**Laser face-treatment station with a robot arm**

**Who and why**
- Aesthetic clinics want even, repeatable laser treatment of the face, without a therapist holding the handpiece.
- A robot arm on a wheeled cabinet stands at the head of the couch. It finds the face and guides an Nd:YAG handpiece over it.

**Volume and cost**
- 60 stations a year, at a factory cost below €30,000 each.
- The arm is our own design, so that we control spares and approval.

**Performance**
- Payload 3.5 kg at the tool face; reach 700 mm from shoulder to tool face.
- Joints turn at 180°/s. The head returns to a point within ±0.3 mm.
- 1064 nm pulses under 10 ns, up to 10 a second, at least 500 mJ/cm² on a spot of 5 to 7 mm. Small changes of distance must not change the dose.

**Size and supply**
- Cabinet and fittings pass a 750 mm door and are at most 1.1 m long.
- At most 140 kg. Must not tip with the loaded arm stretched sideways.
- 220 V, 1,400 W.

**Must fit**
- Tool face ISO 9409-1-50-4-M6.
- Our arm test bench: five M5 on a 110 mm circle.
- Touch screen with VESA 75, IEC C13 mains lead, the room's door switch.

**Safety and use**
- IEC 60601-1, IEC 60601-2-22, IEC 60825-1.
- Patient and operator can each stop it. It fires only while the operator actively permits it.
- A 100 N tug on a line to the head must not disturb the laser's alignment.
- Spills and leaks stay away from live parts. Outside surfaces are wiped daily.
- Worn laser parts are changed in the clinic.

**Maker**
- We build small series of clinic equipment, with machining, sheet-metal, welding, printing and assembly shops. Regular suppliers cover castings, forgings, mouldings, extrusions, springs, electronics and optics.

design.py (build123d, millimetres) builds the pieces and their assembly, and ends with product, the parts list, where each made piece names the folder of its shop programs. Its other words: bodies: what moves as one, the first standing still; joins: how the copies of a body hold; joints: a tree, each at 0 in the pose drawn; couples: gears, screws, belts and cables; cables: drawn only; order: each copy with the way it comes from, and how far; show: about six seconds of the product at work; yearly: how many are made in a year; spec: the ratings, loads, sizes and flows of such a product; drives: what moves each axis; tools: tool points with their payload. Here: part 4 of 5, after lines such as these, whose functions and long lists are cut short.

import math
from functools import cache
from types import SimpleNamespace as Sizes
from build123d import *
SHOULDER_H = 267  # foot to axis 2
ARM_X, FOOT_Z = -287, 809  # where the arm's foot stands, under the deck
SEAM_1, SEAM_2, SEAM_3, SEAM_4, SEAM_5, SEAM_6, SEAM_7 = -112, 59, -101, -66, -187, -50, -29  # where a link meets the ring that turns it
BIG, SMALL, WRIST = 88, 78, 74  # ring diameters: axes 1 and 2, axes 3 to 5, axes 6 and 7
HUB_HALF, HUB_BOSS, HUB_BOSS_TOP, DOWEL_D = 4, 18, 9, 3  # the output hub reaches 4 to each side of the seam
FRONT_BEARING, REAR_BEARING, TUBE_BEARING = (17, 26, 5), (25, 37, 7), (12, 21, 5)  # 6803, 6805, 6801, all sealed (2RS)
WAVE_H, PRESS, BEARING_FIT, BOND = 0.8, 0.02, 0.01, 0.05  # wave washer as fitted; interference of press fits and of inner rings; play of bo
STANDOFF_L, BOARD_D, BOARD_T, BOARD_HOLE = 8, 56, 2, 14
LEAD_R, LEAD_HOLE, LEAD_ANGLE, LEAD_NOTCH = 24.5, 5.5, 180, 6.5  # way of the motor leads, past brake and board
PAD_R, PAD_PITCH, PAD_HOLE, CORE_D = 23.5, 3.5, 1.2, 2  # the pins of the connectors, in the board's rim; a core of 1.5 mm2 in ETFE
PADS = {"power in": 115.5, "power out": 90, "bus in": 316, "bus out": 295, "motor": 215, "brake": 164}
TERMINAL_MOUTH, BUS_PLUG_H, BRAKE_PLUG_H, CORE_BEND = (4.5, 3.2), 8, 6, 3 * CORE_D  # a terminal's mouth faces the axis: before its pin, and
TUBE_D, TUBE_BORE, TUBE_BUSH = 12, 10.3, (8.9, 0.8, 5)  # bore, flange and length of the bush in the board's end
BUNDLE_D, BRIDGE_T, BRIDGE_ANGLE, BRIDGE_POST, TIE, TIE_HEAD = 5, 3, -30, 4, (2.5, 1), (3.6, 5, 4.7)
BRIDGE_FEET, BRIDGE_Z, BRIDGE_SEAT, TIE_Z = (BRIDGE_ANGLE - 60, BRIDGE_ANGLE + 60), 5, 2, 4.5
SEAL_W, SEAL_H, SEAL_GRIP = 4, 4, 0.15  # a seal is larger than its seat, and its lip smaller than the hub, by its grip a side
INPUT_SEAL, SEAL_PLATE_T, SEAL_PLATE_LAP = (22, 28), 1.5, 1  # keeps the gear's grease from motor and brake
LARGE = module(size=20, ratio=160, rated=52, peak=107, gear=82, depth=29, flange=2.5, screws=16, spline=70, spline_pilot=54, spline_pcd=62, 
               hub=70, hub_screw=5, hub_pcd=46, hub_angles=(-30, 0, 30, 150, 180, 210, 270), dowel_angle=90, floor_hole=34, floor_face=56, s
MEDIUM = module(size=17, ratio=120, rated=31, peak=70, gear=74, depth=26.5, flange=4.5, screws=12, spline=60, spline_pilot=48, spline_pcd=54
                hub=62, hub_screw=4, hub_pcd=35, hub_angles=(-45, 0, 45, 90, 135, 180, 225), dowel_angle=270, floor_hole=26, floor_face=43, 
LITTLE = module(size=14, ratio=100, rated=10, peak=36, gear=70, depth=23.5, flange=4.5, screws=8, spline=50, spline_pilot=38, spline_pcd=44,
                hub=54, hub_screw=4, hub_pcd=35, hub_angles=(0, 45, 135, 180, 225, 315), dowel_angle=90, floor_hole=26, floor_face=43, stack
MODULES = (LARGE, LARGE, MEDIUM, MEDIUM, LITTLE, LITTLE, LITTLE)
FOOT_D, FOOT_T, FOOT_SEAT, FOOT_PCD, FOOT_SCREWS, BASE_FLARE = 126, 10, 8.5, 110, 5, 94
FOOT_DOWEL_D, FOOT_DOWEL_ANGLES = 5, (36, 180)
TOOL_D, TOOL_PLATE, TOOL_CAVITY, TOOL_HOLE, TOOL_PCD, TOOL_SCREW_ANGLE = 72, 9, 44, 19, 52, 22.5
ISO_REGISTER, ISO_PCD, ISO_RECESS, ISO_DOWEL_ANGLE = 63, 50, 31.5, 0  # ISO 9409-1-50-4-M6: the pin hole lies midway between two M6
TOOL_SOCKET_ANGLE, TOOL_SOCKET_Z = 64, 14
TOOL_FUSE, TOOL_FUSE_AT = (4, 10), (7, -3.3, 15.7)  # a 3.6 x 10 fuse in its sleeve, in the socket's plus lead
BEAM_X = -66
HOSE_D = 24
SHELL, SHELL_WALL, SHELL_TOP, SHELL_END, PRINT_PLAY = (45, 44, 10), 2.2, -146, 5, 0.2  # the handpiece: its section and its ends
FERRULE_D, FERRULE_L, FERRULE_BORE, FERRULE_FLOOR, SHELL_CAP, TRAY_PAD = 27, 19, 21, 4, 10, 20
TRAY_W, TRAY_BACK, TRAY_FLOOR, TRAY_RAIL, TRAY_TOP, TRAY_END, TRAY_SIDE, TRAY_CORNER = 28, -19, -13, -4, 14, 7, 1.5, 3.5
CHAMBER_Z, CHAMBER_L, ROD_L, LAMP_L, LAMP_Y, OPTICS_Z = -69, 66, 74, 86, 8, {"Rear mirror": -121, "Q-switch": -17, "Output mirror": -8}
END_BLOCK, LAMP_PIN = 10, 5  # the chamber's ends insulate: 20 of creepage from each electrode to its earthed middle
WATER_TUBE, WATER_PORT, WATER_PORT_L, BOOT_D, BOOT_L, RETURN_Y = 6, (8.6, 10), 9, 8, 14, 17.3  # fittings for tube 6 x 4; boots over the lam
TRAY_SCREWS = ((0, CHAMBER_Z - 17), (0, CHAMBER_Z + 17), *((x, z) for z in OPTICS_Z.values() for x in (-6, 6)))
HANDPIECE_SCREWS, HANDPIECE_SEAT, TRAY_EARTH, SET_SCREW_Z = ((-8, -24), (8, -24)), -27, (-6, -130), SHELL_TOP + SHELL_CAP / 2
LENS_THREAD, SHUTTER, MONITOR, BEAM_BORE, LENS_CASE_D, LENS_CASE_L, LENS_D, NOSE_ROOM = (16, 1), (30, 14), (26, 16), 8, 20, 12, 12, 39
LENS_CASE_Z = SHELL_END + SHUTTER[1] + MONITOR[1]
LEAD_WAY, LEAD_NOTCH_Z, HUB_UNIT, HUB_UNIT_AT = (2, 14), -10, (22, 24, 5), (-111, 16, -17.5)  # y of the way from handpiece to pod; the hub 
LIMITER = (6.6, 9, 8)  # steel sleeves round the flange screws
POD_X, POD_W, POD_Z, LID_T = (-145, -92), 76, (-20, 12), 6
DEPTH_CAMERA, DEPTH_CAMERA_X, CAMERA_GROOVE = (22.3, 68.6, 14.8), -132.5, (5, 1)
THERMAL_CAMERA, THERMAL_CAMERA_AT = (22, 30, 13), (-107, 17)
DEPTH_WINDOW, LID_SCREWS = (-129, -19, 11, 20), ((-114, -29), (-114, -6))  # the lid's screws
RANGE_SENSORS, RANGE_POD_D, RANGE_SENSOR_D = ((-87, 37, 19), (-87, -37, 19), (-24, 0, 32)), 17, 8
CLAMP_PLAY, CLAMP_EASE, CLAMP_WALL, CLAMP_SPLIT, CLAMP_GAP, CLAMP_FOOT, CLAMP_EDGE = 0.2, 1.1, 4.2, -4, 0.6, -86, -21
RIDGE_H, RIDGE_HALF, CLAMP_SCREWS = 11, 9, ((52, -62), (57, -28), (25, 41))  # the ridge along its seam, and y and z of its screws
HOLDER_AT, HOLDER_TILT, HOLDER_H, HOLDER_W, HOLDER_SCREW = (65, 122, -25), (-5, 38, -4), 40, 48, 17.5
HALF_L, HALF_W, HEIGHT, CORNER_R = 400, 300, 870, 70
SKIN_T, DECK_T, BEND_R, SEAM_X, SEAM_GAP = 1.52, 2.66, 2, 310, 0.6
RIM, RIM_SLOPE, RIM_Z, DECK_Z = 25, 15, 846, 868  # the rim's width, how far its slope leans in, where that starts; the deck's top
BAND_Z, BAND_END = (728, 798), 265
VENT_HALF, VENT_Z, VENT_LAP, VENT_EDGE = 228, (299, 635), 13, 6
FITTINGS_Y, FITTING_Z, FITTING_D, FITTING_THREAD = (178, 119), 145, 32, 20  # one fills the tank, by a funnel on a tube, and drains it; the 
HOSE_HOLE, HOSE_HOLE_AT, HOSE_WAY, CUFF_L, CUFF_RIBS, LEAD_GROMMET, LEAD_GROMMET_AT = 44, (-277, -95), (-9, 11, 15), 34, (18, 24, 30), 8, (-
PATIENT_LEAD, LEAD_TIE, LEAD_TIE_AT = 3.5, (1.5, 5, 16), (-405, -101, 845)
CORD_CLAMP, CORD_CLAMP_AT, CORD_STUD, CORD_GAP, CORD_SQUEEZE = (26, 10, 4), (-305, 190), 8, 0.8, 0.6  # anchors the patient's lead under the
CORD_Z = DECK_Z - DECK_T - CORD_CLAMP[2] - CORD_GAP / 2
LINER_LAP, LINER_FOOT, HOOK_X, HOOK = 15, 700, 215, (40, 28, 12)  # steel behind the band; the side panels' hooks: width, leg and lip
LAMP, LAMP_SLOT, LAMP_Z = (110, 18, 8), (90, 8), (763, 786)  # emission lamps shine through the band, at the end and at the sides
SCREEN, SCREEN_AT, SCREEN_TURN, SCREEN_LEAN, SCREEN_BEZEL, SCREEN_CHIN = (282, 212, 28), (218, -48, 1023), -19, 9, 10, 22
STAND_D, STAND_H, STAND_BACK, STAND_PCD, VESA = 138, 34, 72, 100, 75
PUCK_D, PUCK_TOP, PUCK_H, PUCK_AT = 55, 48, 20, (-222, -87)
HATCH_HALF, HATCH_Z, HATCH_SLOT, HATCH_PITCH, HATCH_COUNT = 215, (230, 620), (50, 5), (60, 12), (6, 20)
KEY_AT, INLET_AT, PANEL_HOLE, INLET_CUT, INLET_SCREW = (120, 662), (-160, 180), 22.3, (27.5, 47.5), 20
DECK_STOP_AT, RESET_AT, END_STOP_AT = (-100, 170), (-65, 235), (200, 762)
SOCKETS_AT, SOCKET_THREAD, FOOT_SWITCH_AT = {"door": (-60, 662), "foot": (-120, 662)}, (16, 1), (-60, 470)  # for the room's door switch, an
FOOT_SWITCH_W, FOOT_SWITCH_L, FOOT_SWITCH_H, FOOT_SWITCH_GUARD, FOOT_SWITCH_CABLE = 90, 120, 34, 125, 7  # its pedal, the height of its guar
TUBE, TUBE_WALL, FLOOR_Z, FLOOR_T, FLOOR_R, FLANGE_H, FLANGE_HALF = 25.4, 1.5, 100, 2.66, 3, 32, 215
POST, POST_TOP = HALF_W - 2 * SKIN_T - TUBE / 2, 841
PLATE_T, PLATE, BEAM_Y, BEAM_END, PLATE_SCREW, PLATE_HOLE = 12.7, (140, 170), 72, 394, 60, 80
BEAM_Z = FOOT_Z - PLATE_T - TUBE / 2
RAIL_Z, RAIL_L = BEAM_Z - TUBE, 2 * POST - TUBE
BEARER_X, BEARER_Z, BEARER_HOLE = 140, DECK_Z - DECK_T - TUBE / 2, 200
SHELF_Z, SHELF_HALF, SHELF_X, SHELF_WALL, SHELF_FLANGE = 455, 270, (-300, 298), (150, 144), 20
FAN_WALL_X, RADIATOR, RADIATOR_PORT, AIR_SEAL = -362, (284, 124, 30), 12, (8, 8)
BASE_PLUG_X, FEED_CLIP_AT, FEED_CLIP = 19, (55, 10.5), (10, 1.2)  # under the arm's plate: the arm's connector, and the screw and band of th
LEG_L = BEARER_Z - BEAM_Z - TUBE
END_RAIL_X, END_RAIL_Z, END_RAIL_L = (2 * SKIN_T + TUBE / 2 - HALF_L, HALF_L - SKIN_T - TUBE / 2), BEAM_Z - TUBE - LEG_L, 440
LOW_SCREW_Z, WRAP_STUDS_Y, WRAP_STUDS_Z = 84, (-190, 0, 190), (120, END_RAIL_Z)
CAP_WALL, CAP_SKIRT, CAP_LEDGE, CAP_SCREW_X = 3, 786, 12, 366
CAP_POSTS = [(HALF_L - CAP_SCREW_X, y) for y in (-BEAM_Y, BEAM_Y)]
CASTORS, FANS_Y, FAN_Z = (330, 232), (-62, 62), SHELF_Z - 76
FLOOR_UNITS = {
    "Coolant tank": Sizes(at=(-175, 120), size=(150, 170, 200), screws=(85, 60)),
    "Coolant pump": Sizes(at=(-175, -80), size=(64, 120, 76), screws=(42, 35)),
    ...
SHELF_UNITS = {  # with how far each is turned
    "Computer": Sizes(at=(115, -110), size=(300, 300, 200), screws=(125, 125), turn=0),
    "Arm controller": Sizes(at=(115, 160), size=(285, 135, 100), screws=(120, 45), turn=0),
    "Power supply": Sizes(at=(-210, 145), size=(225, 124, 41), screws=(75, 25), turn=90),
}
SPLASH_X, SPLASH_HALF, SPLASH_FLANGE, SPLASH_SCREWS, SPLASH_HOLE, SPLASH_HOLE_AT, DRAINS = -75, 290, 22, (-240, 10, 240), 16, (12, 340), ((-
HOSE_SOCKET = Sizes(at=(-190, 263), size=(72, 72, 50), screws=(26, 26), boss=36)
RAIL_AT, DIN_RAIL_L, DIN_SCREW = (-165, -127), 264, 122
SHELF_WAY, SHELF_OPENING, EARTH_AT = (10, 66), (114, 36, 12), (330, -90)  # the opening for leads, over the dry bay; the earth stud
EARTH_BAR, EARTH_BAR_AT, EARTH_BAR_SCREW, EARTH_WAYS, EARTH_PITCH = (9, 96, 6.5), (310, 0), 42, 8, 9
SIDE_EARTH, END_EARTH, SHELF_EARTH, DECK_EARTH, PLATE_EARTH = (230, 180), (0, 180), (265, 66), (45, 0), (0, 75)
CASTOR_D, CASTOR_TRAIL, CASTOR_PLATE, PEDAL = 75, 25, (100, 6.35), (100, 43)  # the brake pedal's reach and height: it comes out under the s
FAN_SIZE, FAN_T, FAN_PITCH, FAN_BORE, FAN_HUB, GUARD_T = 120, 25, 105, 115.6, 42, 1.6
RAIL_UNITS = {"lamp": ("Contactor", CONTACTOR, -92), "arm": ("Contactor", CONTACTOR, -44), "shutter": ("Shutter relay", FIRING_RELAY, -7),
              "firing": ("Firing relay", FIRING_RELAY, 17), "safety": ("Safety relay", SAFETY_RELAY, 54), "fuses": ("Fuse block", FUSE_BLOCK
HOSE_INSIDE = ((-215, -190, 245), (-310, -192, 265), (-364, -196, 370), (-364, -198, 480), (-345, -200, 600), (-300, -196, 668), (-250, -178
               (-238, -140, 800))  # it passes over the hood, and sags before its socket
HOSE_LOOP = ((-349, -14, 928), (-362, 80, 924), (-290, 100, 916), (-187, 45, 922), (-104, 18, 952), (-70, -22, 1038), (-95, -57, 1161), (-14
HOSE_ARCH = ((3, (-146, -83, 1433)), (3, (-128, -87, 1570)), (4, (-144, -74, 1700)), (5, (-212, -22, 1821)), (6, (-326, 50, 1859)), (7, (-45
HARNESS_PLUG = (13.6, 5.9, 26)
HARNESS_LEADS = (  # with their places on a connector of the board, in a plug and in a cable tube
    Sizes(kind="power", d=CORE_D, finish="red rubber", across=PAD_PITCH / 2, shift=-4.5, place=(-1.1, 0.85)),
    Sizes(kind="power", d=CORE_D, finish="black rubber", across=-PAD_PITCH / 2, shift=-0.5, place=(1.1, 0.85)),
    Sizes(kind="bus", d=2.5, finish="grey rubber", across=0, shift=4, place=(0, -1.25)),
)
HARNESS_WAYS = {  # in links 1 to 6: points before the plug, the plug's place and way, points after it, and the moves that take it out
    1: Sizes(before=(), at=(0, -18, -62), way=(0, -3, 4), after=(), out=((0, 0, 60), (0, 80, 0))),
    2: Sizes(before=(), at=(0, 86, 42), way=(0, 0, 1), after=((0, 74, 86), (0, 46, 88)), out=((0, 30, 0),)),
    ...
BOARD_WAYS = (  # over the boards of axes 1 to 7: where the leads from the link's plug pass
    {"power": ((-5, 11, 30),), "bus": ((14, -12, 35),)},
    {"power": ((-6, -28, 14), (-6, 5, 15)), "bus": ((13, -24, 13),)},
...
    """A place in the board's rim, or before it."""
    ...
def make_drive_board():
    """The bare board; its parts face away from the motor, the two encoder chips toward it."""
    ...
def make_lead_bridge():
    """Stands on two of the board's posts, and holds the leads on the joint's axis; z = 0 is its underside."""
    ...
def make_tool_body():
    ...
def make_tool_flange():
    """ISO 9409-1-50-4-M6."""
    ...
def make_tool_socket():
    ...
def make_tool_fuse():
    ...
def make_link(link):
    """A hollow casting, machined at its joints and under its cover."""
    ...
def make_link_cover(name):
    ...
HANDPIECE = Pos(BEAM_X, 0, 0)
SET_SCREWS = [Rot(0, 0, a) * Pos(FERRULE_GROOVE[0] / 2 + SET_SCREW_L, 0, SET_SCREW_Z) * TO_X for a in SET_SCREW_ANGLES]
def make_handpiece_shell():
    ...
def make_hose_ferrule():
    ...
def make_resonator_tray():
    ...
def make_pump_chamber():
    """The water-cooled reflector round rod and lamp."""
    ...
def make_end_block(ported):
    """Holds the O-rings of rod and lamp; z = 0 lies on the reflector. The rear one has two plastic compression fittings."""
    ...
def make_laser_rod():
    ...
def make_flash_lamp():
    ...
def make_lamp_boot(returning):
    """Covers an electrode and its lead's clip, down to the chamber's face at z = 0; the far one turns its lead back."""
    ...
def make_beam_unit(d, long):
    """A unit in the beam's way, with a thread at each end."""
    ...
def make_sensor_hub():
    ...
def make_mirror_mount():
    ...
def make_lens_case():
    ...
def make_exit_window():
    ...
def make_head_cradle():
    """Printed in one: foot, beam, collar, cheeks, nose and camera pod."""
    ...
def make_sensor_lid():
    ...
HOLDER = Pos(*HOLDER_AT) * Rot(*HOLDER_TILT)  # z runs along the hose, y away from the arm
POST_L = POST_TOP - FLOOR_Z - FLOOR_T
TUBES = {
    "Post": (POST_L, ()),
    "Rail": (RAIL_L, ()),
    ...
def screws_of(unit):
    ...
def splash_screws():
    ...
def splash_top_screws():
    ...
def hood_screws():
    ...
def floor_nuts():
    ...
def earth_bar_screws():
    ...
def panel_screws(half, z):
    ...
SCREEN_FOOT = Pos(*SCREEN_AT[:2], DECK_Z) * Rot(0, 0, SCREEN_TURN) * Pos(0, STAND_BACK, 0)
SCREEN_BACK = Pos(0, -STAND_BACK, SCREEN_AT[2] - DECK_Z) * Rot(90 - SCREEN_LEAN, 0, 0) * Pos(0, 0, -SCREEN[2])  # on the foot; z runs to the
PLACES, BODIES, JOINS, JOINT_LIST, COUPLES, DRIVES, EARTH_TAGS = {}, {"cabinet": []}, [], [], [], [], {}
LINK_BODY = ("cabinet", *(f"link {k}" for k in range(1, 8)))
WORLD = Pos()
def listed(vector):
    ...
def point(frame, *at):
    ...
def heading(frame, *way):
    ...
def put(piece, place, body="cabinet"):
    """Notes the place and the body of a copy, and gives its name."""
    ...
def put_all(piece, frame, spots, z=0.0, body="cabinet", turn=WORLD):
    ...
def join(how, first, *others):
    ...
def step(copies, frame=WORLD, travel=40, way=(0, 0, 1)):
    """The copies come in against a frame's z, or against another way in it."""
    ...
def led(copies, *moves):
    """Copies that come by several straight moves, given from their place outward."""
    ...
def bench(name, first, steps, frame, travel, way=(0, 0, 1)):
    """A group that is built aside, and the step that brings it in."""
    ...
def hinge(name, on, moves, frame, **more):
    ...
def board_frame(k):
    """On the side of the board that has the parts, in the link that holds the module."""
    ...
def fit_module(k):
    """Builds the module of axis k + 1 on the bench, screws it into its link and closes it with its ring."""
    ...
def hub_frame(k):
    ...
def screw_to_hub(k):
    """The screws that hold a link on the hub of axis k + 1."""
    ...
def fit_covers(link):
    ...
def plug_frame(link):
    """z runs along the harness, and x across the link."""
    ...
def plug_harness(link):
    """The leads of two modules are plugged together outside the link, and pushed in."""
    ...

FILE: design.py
def fit_arm():
    """From the base outward. Each module comes with its leads; their ferrules and the small bus plug pass the cable tube."""
    steps = fit_module(0)
    for k in range(1, 6):
        steps += [step(put(f"Link {k}", FRAME[k], LINK_BODY[k]), hub_frame(k - 1), 15), screw_to_hub(k - 1), *([plug_harness(k), *fit_module(k)] if k < 5 else [])]
    steps += [*bench("wrist", put("Link 6", FRAME[6], LINK_BODY[6]), [plug_harness(6), *fit_module(5), *fit_module(6)], hub_frame(5) * FLIP, 15), screw_to_hub(5), plug_harness(5)]
    f, body = FRAME[7], LINK_BODY[7]
    tool = put("Tool body", f * Pos(0, 0, SEAM_7), body)
    port = f * Rot(0, 0, TOOL_SOCKET_ANGLE) * Pos(TOOL_D / 2, 0, SEAM_7 + TOOL_SOCKET_Z) * TO_X
    socket = put("Tool socket", port, body)
    fuse = put("Tool fuse", f * TOOL_FUSE_PLACE, body)
    join("glue", tool, socket)
    steps += [step(tool, f, 15), screw_to_hub(6), step(socket, port, 15), step(fuse, f, 15), step(put("Tool flange", f, body), f, 10),
              step(put_all("Screw M4x12", f, polar(TOOL_PCD, spaced(4, TOOL_SCREW_ANGLE)), -4.5, body), f, 20)]
    return steps + [s for link in range(1, 7) for s in fit_covers(link)]


def earth_point(place, fastener, body="cabinet"):
    return [step(put(name, place * Pos(0, 0, z), body), place, 15) for name, z in (("Earth tag", 0), ("Toothed washer", 1), (fastener, 1.5))]

def fit_head():
    f, body = FRAME[7], LINK_BODY[7]
    h, lid = f * HANDPIECE, f * Pos(0, 0, POD_Z[1])
    behind = h * FROM_Y  # z runs out of the tray's back
    tray, chamber = put("Resonator tray", h, body), put("Pump chamber", h * Pos(0, 0, CHAMBER_Z), body)
    optics = [put("Laser rod", h * Pos(0, 0, CHAMBER_Z), body), put("Flash lamp", h * Pos(0, LAMP_Y, CHAMBER_Z), body)]
    ends = [put(name, h * Pos(0, 0, CHAMBER_Z) * Rot(0, turn, 0) * Pos(0, 0, CHAMBER_L / 2 - END_BLOCK), body) for name, turn in (("Front end block", 0), ("Rear end block", 180))]
    shell, nuts = put("Handpiece shell", h, body), [put("Insert M3x5", h * place, body) for place in SET_SCREWS]
    case, window = put("Lens case", h * Pos(0, 0, LENS_CASE_Z), body), put("Exit window", h * Pos(0, 0, LENS_CASE_Z + LENS_CASE_L - 5), body)
    ferrule, liner = put("Hose ferrule", h * Pos(0, 0, SHELL_TOP), body), put("Ferrule liner", h * Pos(0, 0, SHELL_TOP - FERRULE_FLOOR), body)
    boots = [put("Lamp boot", h * Pos(0, LAMP_Y, CHAMBER_Z - CHAMBER_L / 2) * FLIP, body), put("Return boot", h * Pos(0, LAMP_Y, CHAMBER_Z + CHAMBER_L / 2), body)]
    along, up = Vector(heading(h, 0, 0, 1)), Vector(heading(h, 0, 1, 0))
    join("press", chamber, *optics)  # gripped by the chamber's O-rings
    join("press", optics[1], *boots)
    join("press", shell, *nuts)
    join("glue", case, window)
    join("glue", ferrule, liner)
    on_shell = [*[step(nut, h * place, 10) for nut, place in zip(nuts, SET_SCREWS)], *bench("ferrule", ferrule, [step(liner, h, 20)], h * FLIP, 15),
                *[step(put("Set screw", h * place, body), h * place, 15) for place in SET_SCREWS]]
    handpiece = [
        step([chamber, *ends, *optics], h, 40, (0, 1, 0)), led(boots[0], along * -12, up * 30), led(boots[1], along * 12, up * 30),
        step([put(name, h * Pos(0, 0, z), body) for name, z in OPTICS_Z.items()], h, 40, (0, 1, 0)),
        *earth_point(h * Pos(TRAY_EARTH[0], TRAY_FLOOR, TRAY_EARTH[1]) * TO_Y, "Screw M4x6", body),
        step(put_all("Screw M3x8", behind, TRAY_SCREWS, -TRAY_BACK - 3.2, body), behind, 15),
        step(put("Energy monitor", h * Pos(0, 0, SHELL_END), body), h, 15), step(put("Shutter", h * Pos(0, 0, SHELL_END + MONITOR[1]), body), h, 15),
        *bench("window", case, [step(window, h, 10)], h, 15),
        *bench("shell", shell, on_shell, h * FLIP, 175),  # it waits on the hose until water and leads are connected
    ]
    cradle = put("Head cradle", f, body)
    inserts = put_all("Insert M3x5", lid, LID_SCREWS, 0, body)
    sensors = [put("Range sensor", f * Pos(*spot), body) for spot in RANGE_SENSORS]
    cameras = [put("Depth camera", lid * Pos(DEPTH_CAMERA_X, 0, 1), body), put("Thermal camera", lid * Pos(*THERMAL_CAMERA_AT, 0), body)]
    dowel = put_all("Dowel 6x16", f, polar(ISO_PCD, [ISO_DOWEL_ANGLE]), -TOOL_PLATE, body)
    limiters = put_all("Compression limiter", f, polar(ISO_PCD, spaced(4, 45)), 0, body)
    join("press", cradle, *inserts, *limiters)  # knurled and set in hot
    hub = put("Sensor hub", f * Pos(*HUB_UNIT_AT), body)
    join("glue", cradle, *sensors, hub)
    steps = [
        step(inserts, f, 15), step(limiters, f * FLIP, 15), step(sensors, f, 45), led(hub, along * 30.5, Vector(heading(f, -1, 0, 0)) * 60),
        *bench("cameras", put("Sensor lid", lid, body), [step(cameras, f * FLIP, 20)], f, 60, (-1, 0, 0)),
        step(put_all("Lid screw", lid, LID_SCREWS, 2.8, body), f, 15),
        *bench("handpiece", tray, handpiece, h * FLIP, 100),
        step(put_all("Screw M4x12", behind, HANDPIECE_SCREWS, -HANDPIECE_SEAT, body), behind, 35),
    ]
    return [step(dowel, f, 15), *bench("head", cradle, steps, f, 60),
            step(put_all("Screw M6x16", f, polar(ISO_PCD, spaced(4, 45)), LIMITER[2], body), f, 45)]


def fit_clamp():
    f, body = FRAME[3], LINK_BODY[3]
    split, holder = f * LEAN_3 * Pos(CLAMP_SPLIT, 0, 0), f * HOLDER
    near, far = put("Clamp arm half", f, body), put("Clamp back half", f, body)
    seam = [split * Pos(0, y, z) * FROM_X for y, z in CLAMP_SCREWS]  # z runs out through the back half
    cap = [holder * Pos(x, 0, 0) * TO_Y for x in (-HOLDER_SCREW, HOLDER_SCREW)]
    inserts = [[put("Insert M3x5", place * Pos(0, 0, -CLAMP_GAP / 2), body) for place in places] for places in (seam, cap)]
    join("press", near, *inserts[0], *inserts[1])
    return [
        *bench("clamp", near, [step(inserts[0], seam[0], 10), step(inserts[1], cap[0], 10)], split, 55, (1, 0, 0)), step(far, split, 55, (-1, 0, -0.15)),
        step([put("Screw M3x10", place * Pos(0, 0, 5.5), body) for place in seam], seam[0], 20),
        step(put("Hose holder cap", holder, body), cap[0], 20), step([put("Screw M3x10", place * Pos(0, 0, 6), body) for place in cap], cap[0], 25),
    ]


def fit_frame():
    """The floor tray with its nuts, and the tubes that are welded on it."""
    floor, along_x, along_y = Pos(0, 0, FLOOR_Z), Rot(0, 90, 0) * Rot(0, 0, 90), FROM_Y
    tray = put("Floor tray", floor)
    below = put_all("Clinch nut", floor, floor_nuts(), turn=FLIP)
    sides = [[put("Clinch nut", Pos(x, s * (HALF_W - SKIN_T - FLOOR_T), LOW_SCREW_Z) * Rot(90 * s, 0, 0)) for x in (-POST, POST)] for s in (-1, 1)]
    join("press", tray, *below, *sides[0], *sides[1])
    posts = put_all("Post", WORLD, corners(POST, POST), POST_TOP - POST_L / 2)
    plates = [put("Castor plate", floor * Pos(x, y, FLOOR_T) * Rot(0, 0, turn)) for (x, y), turn in zip(corners(*CASTORS), spaced(4, 180))]
    join("weld", tray, *posts, *plates)
    for post, plate in zip(posts, plates):
        join("weld", post, plate)
    rails = [*put_all("Rail", WORLD, [(0, -POST), (0, POST)], RAIL_Z, turn=along_x), *put_all("Rail", WORLD, [(-POST, 0), (POST, 0)], RAIL_Z, turn=along_y)]
    lower = put_all("Bearer", WORLD, [(-POST, 0), (POST, 0)], SHELF_Z - TUBE / 2, turn=along_y)
    for tube, ends in zip([*rails, *lower], ((0, 1), (2, 3), (0, 3), (1, 2), (0, 3), (1, 2))):
        join("weld", tube, *(posts[k] for k in ends))
    beams = put_all("Beam", WORLD, [(0, -BEAM_Y), (0, BEAM_Y)], BEAM_Z, turn=along_x)
    legs = put_all("Leg", WORLD, corners(BEARER_X, BEAM_Y), BEAM_Z + TUBE / 2 + LEG_L / 2)
    upper = put_all("Bearer", WORLD, [(-BEARER_X, 0), (BEARER_X, 0)], BEARER_Z, turn=along_y)
    hangers = put_all("Leg", WORLD, [(END_RAIL_X[x > 0], y) for x, y in corners(1, BEAM_Y)], BEAM_Z - TUBE / 2 - LEG_L / 2)
    end_rails = put_all("End rail", WORLD, [(x, 0) for x in END_RAIL_X], END_RAIL_Z, turn=along_y * Rot(0, 0, 90))
    for k, beam in enumerate(beams):
        join("weld", beam, *rails[2:], *legs[2 * k:2 * k + 2], *hangers[2 * k:2 * k + 2])
        join("weld", upper[k], legs[k], legs[3 - k])
        join("weld", end_rails[k], hangers[k], hangers[3 - k])
    steps = [{"put": [tray]}, step(below, FLIP, 10), step(sides[0], TO_Y, 10), step(sides[1], FROM_Y, 10), step(plates), step(posts), step(lower, travel=450),
             step(rails[:2], travel=110), step(rails[2:], travel=110), step(beams), step(legs), step(upper), step(hangers, FLIP), step(end_rails, FLIP)]
    for name, (_, ways) in TUBES.items():
        for k, place in enumerate(PLACES[name] if ways else (), 1):
            sleeves = [put("Large sleeve", place * Pos(0, 0, z) * TO_Y) for z in ways]
            join("weld", f"{name}-{k}", *sleeves)
            steps.append(step(sleeves, place * TO_Y, 30))
    for k, ((x, y), turn) in enumerate(zip(corners(*CASTORS), spaced(4, 225)), 1):  # each trails outward
        f = floor * Pos(x, y, 0) * Rot(0, 0, turn)
        axle = f * Pos(CASTOR_TRAIL, 0, CASTOR_D / 2 - FLOOR_Z) * TO_Y
        hinge(f"castor {k}", "cabinet", f"castor {k}", f)
        hinge(f"wheel {k}", f"castor {k}", f"wheel {k}", axle)
        steps += [step([put("Castor head", f), put("Castor fork", f, f"castor {k}"), put("Castor pedal", f, f"castor {k}"), put("Castor wheel", axle, f"wheel {k}")], FLIP, 30)]
    return steps + [step(put_all("Lock nut M12", floor, corners(*CASTORS), FLOOR_T + CASTOR_PLATE[1]), travel=30)]


def fit_units():
    """Water and heavy units on the floor, electronics on the shelf above them."""
    floor, top = Pos(0, 0, FLOOR_Z + FLOOR_T), Pos(0, 0, SHELF_Z + SKIN_T)
    steps = [*earth_point(floor * Pos(*EARTH_AT), "Screw M4x10"), step(put("Earth bar", floor * Pos(*EARTH_BAR_AT)), travel=15),
             step(put_all("Screw M4x12", floor, earth_bar_screws(), EARTH_BAR[2]), travel=20)]
    for name, unit in FLOOR_UNITS.items():
        steps += [led(put(name, floor * Pos(*unit.at)), (0, 0, 30), (0, math.copysign(400, unit.at[1]), 0)), step(put_all("Screw M4x10", floor, screws_of(unit), 3), travel=240)]
    splash, wet = put("Splash wall", WORLD), Pos(SPLASH_X, *HOSE_SOCKET.at) * FROM_X
    nuts = put_all("Clinch nut", WORLD, splash_top_screws(), SHELF_Z - SKIN_T, turn=FLIP)
    join("press", splash, *nuts)
    on_splash = [step(nuts, FLIP, 10), step(put("Wall grommet", Pos(SPLASH_X, *SPLASH_HOLE_AT) * FROM_X), wet, 10), step(put("Hose socket", wet), wet, 20),
                 step(put_all("Screw M4x8", wet, corners(*HOSE_SOCKET.screws), -SKIN_T, turn=FLIP), wet * FLIP, 15)]
    steps = [{"group": "splash wall", "steps": [{"put": [splash]}, *on_splash]}, led("@splash wall", (0, 0, 10), (0, -650, 0)),
             step(put_all("Screw M4x8", floor, splash_screws(), SKIN_T), travel=20), *steps]
    wall = Pos(FAN_WALL_X, 0, FAN_Z) * FROM_X * Rot(0, 0, -90)  # z runs to the vent
    shelf, nuts = put("Shelf", Pos(0, 0, SHELF_Z)), put_all("Clinch nut", WORLD, hood_screws(), SHELF_Z, turn=FLIP)
    radiator, foam = put("Radiator", wall * Rot(0, 180, 0)), put("Air seal", wall * Pos(0, 0, RADIATOR[2]))
    join("press", shelf, *nuts)
    join("glue", radiator, foam)
    on_shelf = [*earth_stud("shelf", shelf, Pos(*SHELF_EARTH, SHELF_Z)), step(put("Edge strip", Pos(*SHELF_WAY, SHELF_Z)), travel=10),
                step(nuts, FLIP, 10), step(radiator, wall, 20), step(foam, wall, 15)]
    for k, y in enumerate(FANS_Y, 1):
        f = wall * Pos(y, 0, -SKIN_T) * FLIP
        hinge(f"fan {k}", "cabinet", f"fan {k}", f)
        on_shelf += [step([put("Fan frame", f), put("Fan rotor", f, f"fan {k}")], f, 20), step(put("Fan guard", f * Pos(0, 0, FAN_T)), f, 10),
                     step(put_all("Screw M4x35", f, corners(FAN_PITCH / 2, FAN_PITCH / 2), FAN_T + GUARD_T), f)]
    f, spots = top * Pos(*RAIL_AT), [(0, -DIN_SCREW), (0, DIN_SCREW)]
    rail, clipped = put("DIN rail", f), [put(name, f * Pos(0, y, 0)) for name, _, y in RAIL_UNITS.values()]
    join("clamp", rail, *clipped)
    on_shelf += [step(rail, travel=10), *[led(unit, (0, DIN_RAIL_L / 2 + 30 - y, 0), (0, 0, 40)) for unit, (*_, y) in zip(clipped, RAIL_UNITS.values())],
                 step(put_all("Screw M4x8", f, spots, 1), travel=15),
                 step(put_all("Nut M4", f, spots, -SKIN_T, turn=FLIP), FLIP, 10)]
    for name, unit in SHELF_UNITS.items():
        on_shelf += [step(put(name, top * Pos(*unit.at) * Rot(0, 0, unit.turn)), travel=20), step(put_all("Screw M4x8", top, screws_of(unit), -SKIN_T, turn=FLIP), FLIP, 15)]
    return steps + [{"group": "shelf", "steps": [{"put": [shelf]}, *on_shelf]}, led("@shelf", (0, 0, 10), (-720, 0, 0)),
                    *[led(put_all("Screw M4x35", top, [(x, -BEARER_HOLE), (x, BEARER_HOLE)]), (0, 0, 60), (math.copysign(150, x), 0, 0)) for x in (-POST, POST)],
                    *[nuts_on([top * Pos(x, y, 0) * FLIP for y in (-BEARER_HOLE, BEARER_HOLE)], SKIN_T + TUBE, (0, 0, -15), (math.copysign(150, x), 0, 0)) for x in (-POST, POST)],
                    step(put_all("Screw M4x8", top, splash_top_screws()), travel=20),
                    led(put("Drip hood", WORLD), (0, 0, 5), (-350, 0, 0)), step(put_all("Screw M4x8", top, hood_screws(), SKIN_T), travel=20)]


def studded(panel, places, length):
    """Presses studs into a panel; each place is on its outer face, with z running inward."""
    studs = [put(f"{'Deck stud' if panel == 'Deck-1' else 'Stud'} M4x{length}", place) for place in places]
    join("press", panel, *studs)
    return step(studs, places[0] * FLIP, length + 5)


def earth_stud(name, panel, place, t=SKIN_T):
    """A stud of its own for a panel's earth lead."""
    EARTH_TAGS[name] = place * Pos(0, 0, t)
    return [studded(panel, [place], 12), *earth_point(EARTH_TAGS[name], "Nut M4")]


def nuts_on(places, depth, *moves):
    return led([put("Flange nut", place * Pos(0, 0, depth)) for place in places], *moves)


def fit_deck():
    """The arm's plate, the deck with the screen, and the two end caps."""
    plate, deck, spots = Pos(ARM_X, 0, FOOT_Z), Pos(0, 0, DECK_Z), corners(PLATE_SCREW, BEAM_Y)
    EARTH_TAGS["arm"] = plate * Pos(*PLATE_EARTH)
    seat, dowels = put("Arm plate", plate), put_all("Dowel 5x16", FRAME[0], polar(FOOT_PCD, FOOT_DOWEL_ANGLES), -SHOULDER_H - 8)
    join("press", seat, *dowels)
    clip = plate * Pos(*FEED_CLIP_AT, -PLATE_T) * FLIP
    on_seat = [step(dowels, travel=15), step(put("Arm harness clip", clip), clip, 10), step(put("Screw M4x10", clip * Pos(0, 0, 2 * FEED_CLIP[1])), clip, 15)]
    steps = [*bench("plate", seat, on_seat, WORLD, 40), *earth_point(EARTH_TAGS["arm"], "Screw M4x10"),
             step(put_all("Screw M6x50", plate, spots), travel=55), step(put_all("Lock nut M6", plate, spots, -PLATE_T - TUBE, turn=FLIP), FLIP, 60)]
    for end in ENDS:
        steps += [step(put("End cap", end), travel=100), step(put_all("Screw M4x35", end, CAP_POSTS, BEAM_Z + TUBE / 2 + CAP_WALL), travel=115),
                  step(put_all("Flange nut", end, CAP_POSTS, BEAM_Z - TUBE / 2, turn=FLIP), FLIP, 90)]
    sheet, stand, back = put("Deck", deck), put("Screen stand", SCREEN_FOOT), SCREEN_FOOT * SCREEN_BACK
    studs, spots = [deck * Pos(x, y, 0) * FLIP for x, y in corners(BEARER_X, BEARER_HOLE)], polar(STAND_PCD, spaced(4, 45))
    inserts = put_all("Insert M4x8", SCREEN_FOOT, spots, turn=FLIP)
    seal, boot = put("Deck seal", deck), put("Hose grommet", deck * Pos(*HOSE_HOLE_AT))
    join("press", stand, *inserts)
    join("glue", sheet, seal, boot)  # both are bedded in silicone
    on_stand = [step(inserts, FLIP, 15), step([put("Screen", back), put("Screen glass", back * Pos(0, 0, SCREEN[2] - 3))], back),
                step(put_all("Screw M4x12", back, corners(VESA / 2, VESA / 2), -6, turn=FLIP), back * FLIP, 15)]
    anchor, posts = deck * Pos(*CORD_CLAMP_AT) * FLIP, [(-CORD_STUD, 0), (CORD_STUD, 0)]
    jaws = anchor * Pos(0, 0, DECK_Z - CORD_Z)
    on_deck = [studded(sheet, [anchor * Pos(*p) for p in posts], 16), step([put("Cord saddle", jaws * FLIP), put("Cord clamp", jaws)], anchor, 20),
               step(put_all("Nut M4", jaws, posts, CORD_GAP / 2 + CORD_CLAMP[2]), anchor, 10),
               studded(sheet, studs, 35), *earth_stud("deck", sheet, SCREEN_FOOT * Pos(*DECK_EARTH) * FLIP, DECK_T),
               step([boot, put("Screen grommet", SCREEN_FOOT), put("Lead grommet", deck * Pos(*LEAD_GROMMET_AT))], travel=10),
               step(seal, travel=10), *fit_button(deck * Pos(*DECK_STOP_AT), "Stop", "emergency stop 1", DECK_T), *fit_button(deck * Pos(*RESET_AT), "Reset", "reset", DECK_T),
               *bench("screen", stand, on_stand, WORLD, 20), step(put_all("Screw M4x8", SCREEN_FOOT, spots, -DECK_T, turn=FLIP), FLIP, 15)]
    return steps + [*bench("deck", sheet, on_deck, WORLD, 120), nuts_on(studs[:2], DECK_T + TUBE, (0, 0, -14), (0, -150, 0)), nuts_on(studs[2:], DECK_T + TUBE, (0, 0, -14), (0, 150, 0))]


def fit_switch(f, kind, head, name, t=SKIN_T):
    return [step([put(f"{kind} body", f), put(head, f, name)], f, 20), step(put(f"{kind} nut", f * Pos(0, 0, -t)), f * FLIP, 15), step(put(f"{kind} contacts", f), f * FLIP, 15)]


def fit_button(f, kind, name, t=SKIN_T):
    JOINT_LIST.append({"name": name, "type": "slide", "on": "cabinet", "moves": name, "at": point(f, 0, 0, 0), "axis": heading(f, 0, 0, -1), "range": [0, 5 if kind == "Stop" else 4]})
    return fit_switch(f, kind, f"{kind} head", name, t)


def fit_liner(panel, liner, band, lamp_at, inward):
    """The liner is spot welded to its panel, and the spots are dressed before coating. Band and lamp are bonded on it over their whole face."""
    lamp = put("Emission lamp", lamp_at)
    join("weld", panel, liner)
    join("glue", liner, band, lamp)
    return [step(liner, inward, 100)], [step(band, inward * FLIP, 100), step(lamp, inward, 15)]


def fit_skin():
    steps, last = [], []
    for end, front in zip(ENDS, (True, False)):
        face = end * Location(Plane.YZ) * Rot(0, 180, 0)  # z runs outward, y up, x against the piece's y
        panel = put("Front panel" if front else "Rear panel", end)
        half, z = (VENT_HALF, VENT_Z) if front else (HATCH_HALF, HATCH_Z)
        low, high = ([face * Pos(y, h, 0) * FLIP for y in WRAP_STUDS_Y] for h in WRAP_STUDS_Z)
        nuts = put_all("Clinch nut", face, panel_screws(half, z), -SKIN_T, turn=FLIP)
        join("press", panel, *nuts)
        fitted = [studded(panel, low, 12), studded(panel, high, 35), step(nuts, face * FLIP, 10),
                  *earth_stud("front" if front else "rear", panel, face * Pos(*END_EARTH) * FLIP * Rot(0, 0, 90))]
        if front:
            spots = [(-y, FITTING_Z) for y in FITTINGS_Y]
            welded, bonded = fit_liner(panel, put("End liner", end), put("End band", end * Pos(0, 0, BAND_Z[0])), face * Pos(0, LAMP_Z[0], -2 * SKIN_T) * FLIP, face * FLIP)
            fitted += [*welded, *bonded, step(put_all("Water fitting", face, spots), face), step(put_all("Fitting nut", face, spots, -SKIN_T, turn=FLIP), face * FLIP)]
        else:
            key, inlet, stop = (face * Pos(-y, h, 0) for y, h in (KEY_AT, INLET_AT, END_STOP_AT))
            sockets = [(-y, h) for y, h in SOCKETS_AT.values()]
            hinge("key", "cabinet", "key", key, range=[-90, 0])
            spots = [(-INLET_SCREW, 0), (INLET_SCREW, 0)]
            fitted += [*fit_switch(key, "Key", "Key lock", "key"), *fit_button(stop, "Stop", "emergency stop 2"), step(put_all("Panel socket", face, sockets), face, 20),
                       step(put_all("Socket nut", face, sockets, -SKIN_T, turn=FLIP), face * FLIP, 20), step(put_all("Cable plug", face, sockets), face, 20),
                       step(put("Mains inlet", inlet), face), step(put_all("Screw M3x10", inlet, spots, 3), face, 15), step(put_all("Nut M3", inlet, spots, -SKIN_T, turn=FLIP), face * FLIP, 10)]
        inward = Vector(heading(face, 0, 0, -1))  # the nuts come in by the panel's opening
        steps += [*bench(panel, panel, fitted, face, 100), nuts_on(low[::2], SKIN_T + FLOOR_T, inward * 14, (0, 0, 230), inward * -80),
                  nuts_on(low[1:2], SKIN_T + FLOOR_T, inward * 14, (0, -60, 30), (0, 0, 100), (0, -115, 0), (0, 0, 100), inward * -80),
                  nuts_on(high, SKIN_T * (1 + front) + TUBE, inward * 14, (0, 0, -120), inward * -100)]
        last += [step(put("Vent panel" if front else "Service hatch", face * Pos(0, sum(z) / 2, 0)), face, 15), step(put_all("Panel screw", face, panel_screws(half, z), SKIN_T), face, 15)]
    for name, f, s in (("Near side panel", Pos(0, -HALF_W, 0), -1), ("Far side panel", Pos(0, HALF_W, 0) * Rot(0, 0, 180), 1)):
        panel, face = put(name, f), f * FROM_Y
        liner = put("Side liner", face * Pos(0, sum(BAND_Z) / 2, -2 * SKIN_T))
        band = put("Side band", Pos(SEAM_GAP / 2 - SEAM_X, s * (HALF_W - SKIN_T), sum(BAND_Z) / 2) * Rot(-90 * s, 0, 0))
        hooks = [put("Panel hook", f * Pos(x, 2 * SKIN_T, RAIL_Z + TUBE / 2)) for x in (-HOOK_X, HOOK_X)]
        join("weld", liner, *hooks)  # spot welded
        welded, bonded = fit_liner(panel, liner, band, face * Pos(0, LAMP_Z[1], -2 * SKIN_T) * FLIP, face * FLIP)
        earth = earth_stud("near" if s < 0 else "far", panel, face * Pos(-s * SIDE_EARTH[0], SIDE_EARTH[1], 0) * FLIP * Rot(0, 0, 90))
        steps += [{"group": panel, "steps": [{"put": [panel]}, *welded, step(hooks, face * FLIP, 15), *earth, *bonded]}, led("@" + panel, (0, 0, HOOK[2] + 2), (0, 70 * s, 0)),
                  step(put_all("Panel screw", face, [(-POST, LOW_SCREW_Z), (POST, LOW_SCREW_Z)]), face, 15)]
    return steps + last


def fit_robot():
    """The arm is built and tested on the bench. It is plugged in as it hangs over the deck, and let down onto its dowels."""
    base, deck = put("Arm base", FRAME[0]), Pos(ARM_X, 0, DECK_Z)
    built, lowered = bench("arm", base, fit_arm(), WORLD, 80)
    steps = [built, step([put("Harness socket", BASE_PLUG * FLIP), put("Harness plug", BASE_PLUG)], travel=100), lowered]
    for x, y in polar(FOOT_PCD, spaced(FOOT_SCREWS)):
        steps.append(led(put("Screw M5x20", FRAME[0] * Pos(x, y, FOOT_SEAT - SHOULDER_H)), (0, 0, 80), Vector(heading(FRAME[0], x, y, 0)) * 120))
    halves, bead = [put("Base collar", deck * Rot(0, 0, 90 * s)) for s in (1, -1)], put("Collar seal", deck)
    join("glue", "Deck-1", *halves)  # bedded in the same sealant
    join("glue", bead, base, *halves)
    return steps + [*[led(half, (0, 0, 55), (0, 70 * s, 0)) for half, s in zip(halves, (1, -1))], {"put": [bead], "in_place": "poured"}]


def lay_out_switches():
    puck, floor = put("Patient button", Pos(*PUCK_AT, DECK_Z)), Pos(*FOOT_SWITCH_AT) * Rot(0, 0, -90)
    join("rests", "Deck-1", puck)
    hinge("foot switch", "cabinet", "foot switch", floor * Pos(0, FOOT_SWITCH_L / 2 - 7, FOOT_SWITCH_H - 8) * TO_X, range=[0, 3.3])
    return [step(puck, travel=20), {"put": [put("Lead tie", Pos(*LEAD_TIE_AT) * Rot(0, 0, -30))], "in_place": "tied"},
            step([put("Foot switch base", floor), put("Foot switch pedal", floor, "foot switch")], travel=20)]


FEED_Z = FOOT_Z - PLATE_T - FEED_CLIP[1] - BUNDLE_D / 2
BASE_PLUG = Location(Plane((ARM_X + BASE_PLUG_X, 0, FEED_Z), (0, 1, 0), (-1, 0, 0)))
ENDS = (Pos(-HALF_L, 0, 0), Pos(HALF_L, 0, 0) * Rot(0, 0, 180))
ORDER = [*fit_frame(), *fit_units(), *fit_deck(), *fit_skin(), *fit_robot(), *fit_head(), *fit_clamp(), *lay_out_switches()]


# ---------------------------------------------------------------- cables
def cable(d, finish, *spots):
    """Each spot is a body, a frame, a point in it and, where it is fixed, the cable's way there."""
    places = [Vector(point(frame, *at)) for _, frame, at, *_ in spots]
    through = []
    for k, (body, frame, _, *way) in enumerate(spots):
        chords = [(b - a).normalized() for a, b in zip(places[max(k - 1, 0):k + 1], places[max(k, 1):k + 2])]
        through.append([body, listed(places[k]), heading(frame, *way[0]) if way else listed(sum(chords, Vector()).normalized())])
    return {"d": d, "finish": finish, "through": through}


def on(link, *spots, frame=WORLD):
    """Spots in a link: three numbers, or six with the way."""
    return [(LINK_BODY[link], FRAME[link] * frame, s[:3], *([s[3:]] if s[3:] else [])) for s in spots]


def fixed(*spots):
    return [("cabinet", WORLD, s[:3], *([s[3:]] if s[3:] else [])) for s in spots]


def backward(spots):
    return [(body, frame, at, *[[-v for v in w] for w in way]) for body, frame, at, *way in reversed(spots)]


def off_board(name, across=0):
    """Out of a connector of the board, until the lead stands upright."""
    if name == "brake" or name.startswith("bus"):
        return [(*pad(name), BRAKE_PLUG_H if name == "brake" else BUS_PLUG_H, 0, 0, 1)]
    (reach, high), (inward,) = TERMINAL_MOUTH, polar(2, [PADS[name] + 180])
    return [(*pad(name, across, reach), high, *inward, 0), (*pad(name, across, reach + CORE_BEND), high + CORE_BEND, 0, 0, 1)]


def arch(start, x, y, z):
    """From an upright lead over to a place, and down there."""
    u, v, w = start[:3]
    return [((x + u) / 2, (y + v) / 2, max(w, z) + CORE_BEND, x - u, y - v, 0), (x, y, z, 0, 0, -1)]


def through_joint(k, lead, end="out"):
    """From the board of axis k + 1 over the bridge, through its tie and the cable tube, and out of the grip in the hub."""
    (holder, _, carried, at), (u, v), start = JOINTS[k], lead.place, off_board(f"{lead.kind} {end}", lead.across)
    over = arch(start[-1], u, v, BRIDGE_Z + TIE_Z + (2 if lead.kind == "bus" else 0.5))
    return [*on(holder, *start, *over, (u, v, -10, 0, 0, -1), frame=board_frame(k)), *on(carried, (u, -v, 0, 0, 0, 1), (u, -v, HUB_BOSS_TOP + 1, 0, 0, 1), frame=at)]


def to_board(k, lead, end="in"):
    """From the link over the board of axis k + 1, into its connector."""
    way = [(x - 0.5 * lead.across, y - 0.5 * lead.across, z) for x, y, z in BOARD_WAYS[k][lead.kind]]
    return backward(on(JOINTS[k][0], *off_board(f"{lead.kind} {end}", lead.across), *way[::-1], frame=board_frame(k)))


def harness(lead):
    """One lead of the arm's harness: from the controller over the base's plug to the first board, from each board over a plug to the next, and to the tool socket."""
    (u, v), port = lead.place, Rot(0, 0, TOOL_SOCKET_ANGLE)
    ends = lambda body, frame: [[(body, frame, (lead.shift, 0, z * HARNESS_PLUG[2] / 2), (0, 0, 1))] for z in (-1, 1)]
    into, out_of = ends("cabinet", BASE_PLUG)
    clip = [(ARM_X + FEED_CLIP_AT[0] + x * FEED_CLIP[0] / 2, u, FEED_Z + v, -1, 0, 0) for x in (1, -1)]
    runs = [fixed(*[(x + lead.shift, *rest) for x, *rest in ARM_FEED], *clip) + into, out_of + to_board(0, lead)]
    for link, way in HARNESS_WAYS.items():
        aside = Vector(heading(plug_frame(link), 1, 0, 0)) * lead.shift
        before, after = (on(link, *[tuple(Vector(p) + aside) for p in points]) for points in (way.before, way.after))
        into, out_of = ends(LINK_BODY[link], FRAME[link] * plug_frame(link))
        start = through_joint(link - 1, lead) if link < 6 else backward(to_board(5, lead, "out"))
        end = to_board(link, lead) if link != 5 else backward(through_joint(5, lead, "in"))
        runs += [start + before + into, out_of + after + end]
    to_socket = on(7, *[(x, u, SEAM_7 + TOOL_SOCKET_Z + v, 1, 0, 0) for x in (10, TOOL_D / 2 - 9)], frame=port)
    if lead is HARNESS_LEADS[0]:
        into, out_of = on(7, *[(0, 0, z, 0, 0, 1) for z in (0, TOOL_FUSE[1])], frame=TOOL_FUSE_PLACE)
        runs += [[*through_joint(6, lead), into], [out_of, to_socket[-1]]]
    else:
        runs.append(through_joint(6, lead) + to_socket)
    return [cable(lead.d, lead.finish, *run) for run in runs]


def motor_leads(k):
    """Three cores from their terminal to the windings, and the brake's pair from its plug."""
    (holder, at, _, _), m, board, leads = JOINTS[k], MODULES[k], board_frame(k), []
    for (u, v), across in zip(polar(2.6, (90, 330, 210)), (-PAD_PITCH, 0, PAD_PITCH)):
        start, u = off_board("motor", across), u - LEAD_R
        leads.append(cable(CORE_D, "black rubber", *on(holder, *start, *arch(start[-1], u, v, start[-1][2]), frame=board),
                           *on(holder, (u, -v, m.z_bearing, 0, 0, 1), (u + 1, -v, m.z_stack - m.winding, 0, 0, 1), frame=at)))
    start, u, v = off_board("brake"), -LEAD_R - 2.3, 2
    return [*leads, cable(1.5, "red rubber", *on(holder, *start, *arch(start[-1], u, v, 3), (u, v, -3, 0, 0, -1), (u + 1, 5, -BOARD_T - STANDOFF_L, 0, 0, -1), frame=board))]

def head_leads():
    """Out of the hose: water and lamp leads to the chamber, earth to the tray, and a screened signal cable; from the hub to cameras and range sensors."""
    top, wall, z, (u, v) = SHELL_TOP - FERRULE_FLOOR, SHELL_TOP + SHELL_CAP, CHAMBER_Z - CHAMBER_L / 2, WATER_PORT
    inside = lambda *spots: on(7, *spots, frame=HANDPIECE)
    out = lambda x, y, *spots: inside((x, y, top, 0, 0, 1), *spots)
    leads = [cable(WATER_TUBE, "clear", *out(s * 3.8, 2.2, (s * 4.6, 4.6, wall), (s * 7, 9, z - 22), (s * u, v, z - WATER_PORT_L, 0, 0, 1))) for s in (-1, 1)]
    leads += [cable(3, "red rubber", *out(0, 5.2, (0, 7.8, z - 24), (0, LAMP_Y, z - BOOT_L, 0, 0, 1))),
              cable(3, "red rubber", *out(0, 8.3, (0, 8.4, wall), (0, 13.5, z - 20), (0, RETURN_Y, z - 2, 0, 0, 1), (0, RETURN_Y, z + CHAMBER_L + 2, 0, 0, 1))),
              cable(2, "green rubber", *out(3, -5, (5, -7, wall), (TRAY_EARTH[0] + 14, TRAY_FLOOR + 2, TRAY_EARTH[1], 1, -2, 1)))]
    fork, hub, plugs = (-17, 3, -45, 0, 0, 1), HUB_UNIT_AT[2] + HUB_UNIT[2], HUB_UNIT_AT[0] + HUB_UNIT[0] / 2
    leads += [cable(3.5, "black rubber", *out(-4, -4.4, (-7, -3, wall), (-14, 0, z - 22), (-17, 3, z - 6, 0, 0, 1), fork)),
              cable(2.5, "black rubber", *inside(fork, (-17, -1, 0, 0, 0, 1), (-MONITOR[0] / 2, -1, SHELL_END + 9, 1, 0, 1))),
              cable(2, "yellow rubber", *inside(fork, (-16.8, -5, 0, 0, 0, 1), (-17, -5, SHELL_END + MONITOR[1], 0, 0, 1), (-SHUTTER[0] / 2, -3, LENS_CASE_Z - 6, 1, 0, 1))),
              cable(3, "black rubber", *inside(fork, (-16.5, 5, hub - 2, 0, 0, 1)), *on(7, (POD_X[1], 5, -4.5, -1, 0, 0), (plugs - 2, 6, hub, 0, 0, -1))),
              cable(2.5, "black rubber", *on(7, (plugs - HUB_UNIT[0], 8, hub - 1.5, -1, 0, 0), (DEPTH_CAMERA_X, 8, POD_Z[1] + 1 - DEPTH_CAMERA[2], 0, 0, 1))),
              cable(2, "black rubber", *on(7, (*HUB_UNIT_AT[:2], hub, 0, 0, 1), (*HUB_UNIT_AT[:2], POD_Z[1] - THERMAL_CAMERA[2], 0, 0, 1)))]
    for k, (x, y, h) in enumerate(RANGE_SENSORS):  # each goes round the energy monitor to the notch
        start, way = math.degrees(math.atan2(y, x - BEAM_X)) % 360, Vector(BEAM_X - x, -y, 0).normalized()
        turns = [start + (150 - start) * share for share in (0.25, 0.5, 0.75)]
        round_it = [(*spot, h - 10 + (SHELL_END + 6 - h + 10) * (n + 1) / 3) for n, spot in enumerate(polar(NOSE_ROOM - 4, turns))]
        leads.append(cable(1.5, "black rubber", *on(7, (x, y, h - 6, 0, 0, -1), (*(Vector(x, y, h - 10) + way * 4), *way)), *inside((*(way * -(NOSE_ROOM / 2 + 2) + Vector(0, 0, h - 10)), *way), *round_it),
                           *on(7, (BEAM_X - 16, 8 + k, SHELL_END), (BEAM_X - 24, 8.5 + 2 * k, -3), (plugs, 8.5 + 2 * k, hub - 2, -1, 0, -1))))
    return leads


def hose():
    """Coupled to its socket, gripped by the holder on the elbow and bonded in the ferrule."""
    deck, slant = Vector(*HOSE_HOLE_AT, DECK_Z), Vector(HOSE_WAY).normalized()
    socket = (SPLASH_X - HOSE_SOCKET.size[2] - 18, *HOSE_SOCKET.at, -1, 0, 0)
    return cable(HOSE_D, "#c9c9c1 rubber", *fixed(socket, *HOSE_INSIDE, *[(*(deck + slant * z), *slant) for z in (-15, CUFF_L)], *HOSE_LOOP),
                 *on(3, (0, 0, -HOLDER_H / 2, 0, 0, 1), (0, 0, HOLDER_H / 2, 0, 0, 1), frame=HOLDER), *[(LINK_BODY[link], WORLD, spot) for link, spot in HOSE_ARCH],
                 *on(7, (BEAM_X, 0, SHELL_TOP - FERRULE_L, 0, 0, 1), (BEAM_X, 0, SHELL_TOP - FERRULE_FLOOR, 0, 0, 1)))


def earth_leads():
    """To the bar from the four panels, deck, shelf, arm plate and hose socket."""
    tags, leads = {**EARTH_TAGS, "laser": Pos(SPLASH_X + 6 - 15, HOSE_SOCKET.at[0] + 12, HOSE_SOCKET.at[1] - 10)}, []
    for k, (name, way) in enumerate(EARTH_LEADS.items()):
        x, y, z = EARTH_BAR_AT[0], EARTH_BAR_AT[1] + EARTH_PITCH * (k - (EARTH_WAYS - 1) / 2), FLOOR_TOP_Z + EARTH_BAR[2] / 2
        leads.append(cable(3, "green rubber", ("cabinet", tags[name], (15, 0, 2), (1, 0, 0)), *fixed(*way, (x - 30, y, z + 2, 1, 0, 0), (x, y, z, 1, 0, 0))))
    return leads


def cables():
    foot = [("cabinet", SCREEN_FOOT, *spot) for spot in (((0, 0, -60), (0, 0, 1)), ((0, 0, 36), (0, 0, 1)), ((0, -18, 52), (0, -1, 0)))]
    screen = cable(5, "black rubber", *fixed((200, -20, SHELF_TOP + 200, 0, 0, 1)), *foot, ("cabinet", SCREEN_FOOT * SCREEN_BACK, (0, -92, 0), (0, 0, 1)))
    return [hose(), *[run for lead in HARNESS_LEADS for run in harness(lead)], *[lead for k in range(7) for lead in motor_leads(k)], *head_leads(), screen, *earth_leads(),
            *[cable(d, finish, *fixed(*spots)) for d, finish, *spots in WIRING.values()]]


def copies(piece, shape):
    return [place * shape for place in PLACES[piece]]


if __name__ == "__main__":
    assembly = Compound(children=[
        *copies("Motor housing 20", make_motor_housing(LARGE)),  # Motor housing 20
        *copies("Rotor shaft 20", make_rotor_shaft(LARGE)),  # Rotor shaft 20
        *copies("Output hub 20", make_output_hub(LARGE)),  # Output hub 20
        *copies("Cable tube 20", make_cable_tube(LARGE)),  # Cable tube 20
        *copies("Stator 20", make_stator(LARGE)),  # Stator 20
        *copies("Windings 20", make_windings(LARGE)),  # Windings 20
        *copies("Rotor 20", make_rotor(LARGE)),  # Rotor 20
        *copies("Flexspline 20", make_flexspline(LARGE)),  # Flexspline 20
        *copies("Output bearing outer ring 20", make_output_bearing_outer(LARGE)),  # Output bearing outer ring 20
        *copies("Output bearing inner ring 20", make_output_bearing_inner(LARGE)),  # Output bearing inner ring 20
        *copies("Circular spline 20", make_circular_spline(LARGE)),  # Circular spline 20
        *copies("Wave generator 20", make_wave_generator(LARGE)),  # Wave generator 20
        *copies("Output seal 20", make_output_seal(LARGE)),  # Output seal 20
        *copies("Brake body 20", make_brake_body()),  # Brake body 20
        *copies("Brake disc 20", make_brake_disc()),  # Brake disc 20
        *copies("Motor housing 17", make_motor_housing(MEDIUM)),  # Motor housing 17
        *copies("Rotor shaft 17", make_rotor_shaft(MEDIUM)),  # Rotor shaft 17
        *copies("Output hub 17", make_output_hub(MEDIUM)),  # Output hub 17
        *copies("Cable tube 17", make_cable_tube(MEDIUM)),  # Cable tube 17
        *copies("Stator 17", make_stator(MEDIUM)),  # Stator 17
        *copies("Windings 17", make_windings(MEDIUM)),  # Windings 17
        *copies("Rotor 17", make_rotor(MEDIUM)),  # Rotor 17
        *copies("Flexspline 17", make_flexspline(MEDIUM)),  # Flexspline 17
        *copies("Output bearing outer ring 17", make_output_bearing_outer(MEDIUM)),  # Output bearing outer ring 17
        *copies("Output bearing inner ring 17", make_output_bearing_inner(MEDIUM)),  # Output bearing inner ring 17
        *copies("Circular spline 17", make_circular_spline(MEDIUM)),  # Circular spline 17
        *copies("Wave generator 17", make_wave_generator(MEDIUM)),  # Wave generator 17
        *copies("Output seal 17", make_output_seal(MEDIUM)),  # Output seal 17
        *copies("Brake body 17", make_brake_body()),  # Brake body 17
        *copies("Brake disc 17", make_brake_disc()),  # Brake disc 17
        *copies("Motor housing 14", make_motor_housing(LITTLE)),  # Motor housing 14
        *copies("Rotor shaft 14", make_rotor_shaft(LITTLE)),  # Rotor shaft 14
        *copies("Output hub 14", make_output_hub(LITTLE)),  # Output hub 14
        *copies("Cable tube 14", make_cable_tube(LITTLE)),  # Cable tube 14
        *copies("Stator 14", make_stator(LITTLE)),  # Stator 14
        *copies("Windings 14", make_windings(LITTLE)),  # Windings 14
        *copies("Rotor 14", make_rotor(LITTLE)),  # Rotor 14
        *copies("Flexspline 14", make_flexspline(LITTLE)),  # Flexspline 14
        *copies("Output bearing outer ring 14", make_output_bearing_outer(LITTLE)),  # Output bearing outer ring 14
        *copies("Output bearing inner ring 14", make_output_bearing_inner(LITTLE)),  # Output bearing inner ring 14
        *copies("Circular spline 14", make_circular_spline(LITTLE)),  # Circular spline 14
        *copies("Wave generator 14", make_wave_generator(LITTLE)),  # Wave generator 14
        *copies("Output seal 14", make_output_seal(LITTLE)),  # Output seal 14
        *copies("Brake body 14", make_brake_body()),  # Brake body 14
        *copies("Brake disc 14", make_brake_disc()),  # Brake disc 14
        *copies("Joint ring 88", make_joint_ring(LARGE, BIG)),  # Joint ring 88
        *copies("Joint ring 78", make_joint_ring(MEDIUM, SMALL)),  # Joint ring 78
        *copies("Forearm ring", make_joint_ring(LITTLE, SMALL)),  # Forearm ring
        *copies("Joint ring 74", make_joint_ring(LITTLE, WRIST)),  # Joint ring 74
        *copies("Front bearing inner ring", make_inner_ring(FRONT_BEARING)),  # Front bearing inner ring
        *copies("Front bearing outer ring", make_outer_ring(FRONT_BEARING)),  # Front bearing outer ring
        *copies("Rear bearing inner ring", make_inner_ring(REAR_BEARING)),  # Rear bearing inner ring
        *copies("Rear bearing outer ring", make_outer_ring(REAR_BEARING)),  # Rear bearing outer ring
        *copies("Tube bearing inner ring", make_inner_ring(TUBE_BEARING)),  # Tube bearing inner ring
        *copies("Tube bearing outer ring", make_outer_ring(TUBE_BEARING)),  # Tube bearing outer ring
        *copies("Seal plate 60", make_seal_plate(LARGE)),  # Seal plate 60
        *copies("Seal plate 50", make_seal_plate(MEDIUM)),  # Seal plate 50
        *copies("Input seal", make_lip_seal(*INPUT_SEAL)),  # Input seal
        *copies("Tube bush", make_tube_bush(TUBE_BUSH[0], PRESS)),  # Tube bush
        *copies("Lead grip", make_tube_bush(BUNDLE_D - 2 * SEAL_GRIP, SEAL_GRIP)),  # Lead grip
        *copies("Lead bridge", make_lead_bridge()),  # Lead bridge
        *copies("Cable tie", make_cable_tie()),  # Cable tie
        *copies("Parallel key", make_cam_key()),  # Parallel key
        *copies("Harness plug", make_harness_plug(False)),  # Harness plug
        *copies("Harness socket", make_harness_plug(True)),  # Harness socket
        *copies("Wave washer", make_wave_washer()),  # Wave washer
        *copies("Circlip", make_circlip()),  # Circlip
        *copies("Rotor encoder ring", make_rotor_encoder_ring()),  # Rotor encoder ring
        *copies("Output encoder ring", make_output_encoder_ring()),  # Output encoder ring
        *copies("Standoff", make_standoff(STANDOFF_L)),  # Standoff
        *copies("Bridge standoff", make_standoff(BRIDGE_Z)),  # Bridge standoff
        *copies("Drive board", make_drive_board()),  # Drive board
        *copies("Tool body", make_tool_body()),  # Tool body
        *copies("Tool flange", make_tool_flange()),  # Tool flange
        *copies("Tool socket", make_tool_socket()),  # Tool socket
        *copies("Tool fuse", make_tool_fuse()),  # Tool fuse
        *copies("Arm base", make_link(0)),  # Arm base
        *copies("Link 1", make_link(1)),  # Link 1
        *copies("Link 2", make_link(2)),  # Link 2
        *copies("Link 3", make_link(3)),  # Link 3
        *copies("Link 4", make_link(4)),  # Link 4
        *copies("Link 5", make_link(5)),  # Link 5
        *copies("Link 6", make_link(6)),  # Link 6
        *copies("Link 1 cover", make_link_cover("Link 1 cover")),  # Link 1 cover
        *copies("Link 2 cover", make_link_cover("Link 2 cover")),  # Link 2 cover
        *copies("Link 3 cover", make_link_cover("Link 3 cover")),  # Link 3 cover
        *copies("Link 4 cover", make_link_cover("Link 4 cover")),  # Link 4 cover
        *copies("Link 5 cover", make_link_cover("Link 5 cover")),  # Link 5 cover
        *copies("Link 5 cap", make_link_cover("Link 5 cap")),  # Link 5 cap
        *copies("Link 6 cover", make_link_cover("Link 6 cover")),  # Link 6 cover
        *copies("Head cradle", make_head_cradle()),  # Head cradle
        *copies("Sensor lid", make_sensor_lid()),  # Sensor lid
        *copies("Handpiece shell", make_handpiece_shell()),  # Handpiece shell
        *copies("Hose ferrule", make_hose_ferrule()),  # Hose ferrule
        *copies("Resonator tray", make_resonator_tray()),  # Resonator tray
        *copies("Lens case", make_lens_case()),  # Lens case
        *copies("Exit window", make_exit_window()),  # Exit window
        *copies("Shutter", make_beam_unit(*SHUTTER)),  # Shutter
        *copies("Energy monitor", make_beam_unit(*MONITOR)),  # Energy monitor
        *copies("Sensor hub", make_sensor_hub()),  # Sensor hub
        *copies("Pump chamber", make_pump_chamber()),  # Pump chamber
        *copies("Front end block", make_end_block(False)),  # Front end block
        *copies("Rear end block", make_end_block(True)),  # Rear end block
        *copies("Laser rod", make_laser_rod()),  # Laser rod
        *copies("Flash lamp", make_flash_lamp()),  # Flash lamp
        *copies("Lamp boot", make_lamp_boot(False)),  # Lamp boot
        *copies("Return boot", make_lamp_boot(True)),  # Return boot
        *copies("Rear mirror", make_mirror_mount()),  # Rear mirror
        *copies("Q-switch", make_mirror_mount()),  # Q-switch
        *copies("Output mirror", make_mirror_mount()),  # Output mirror
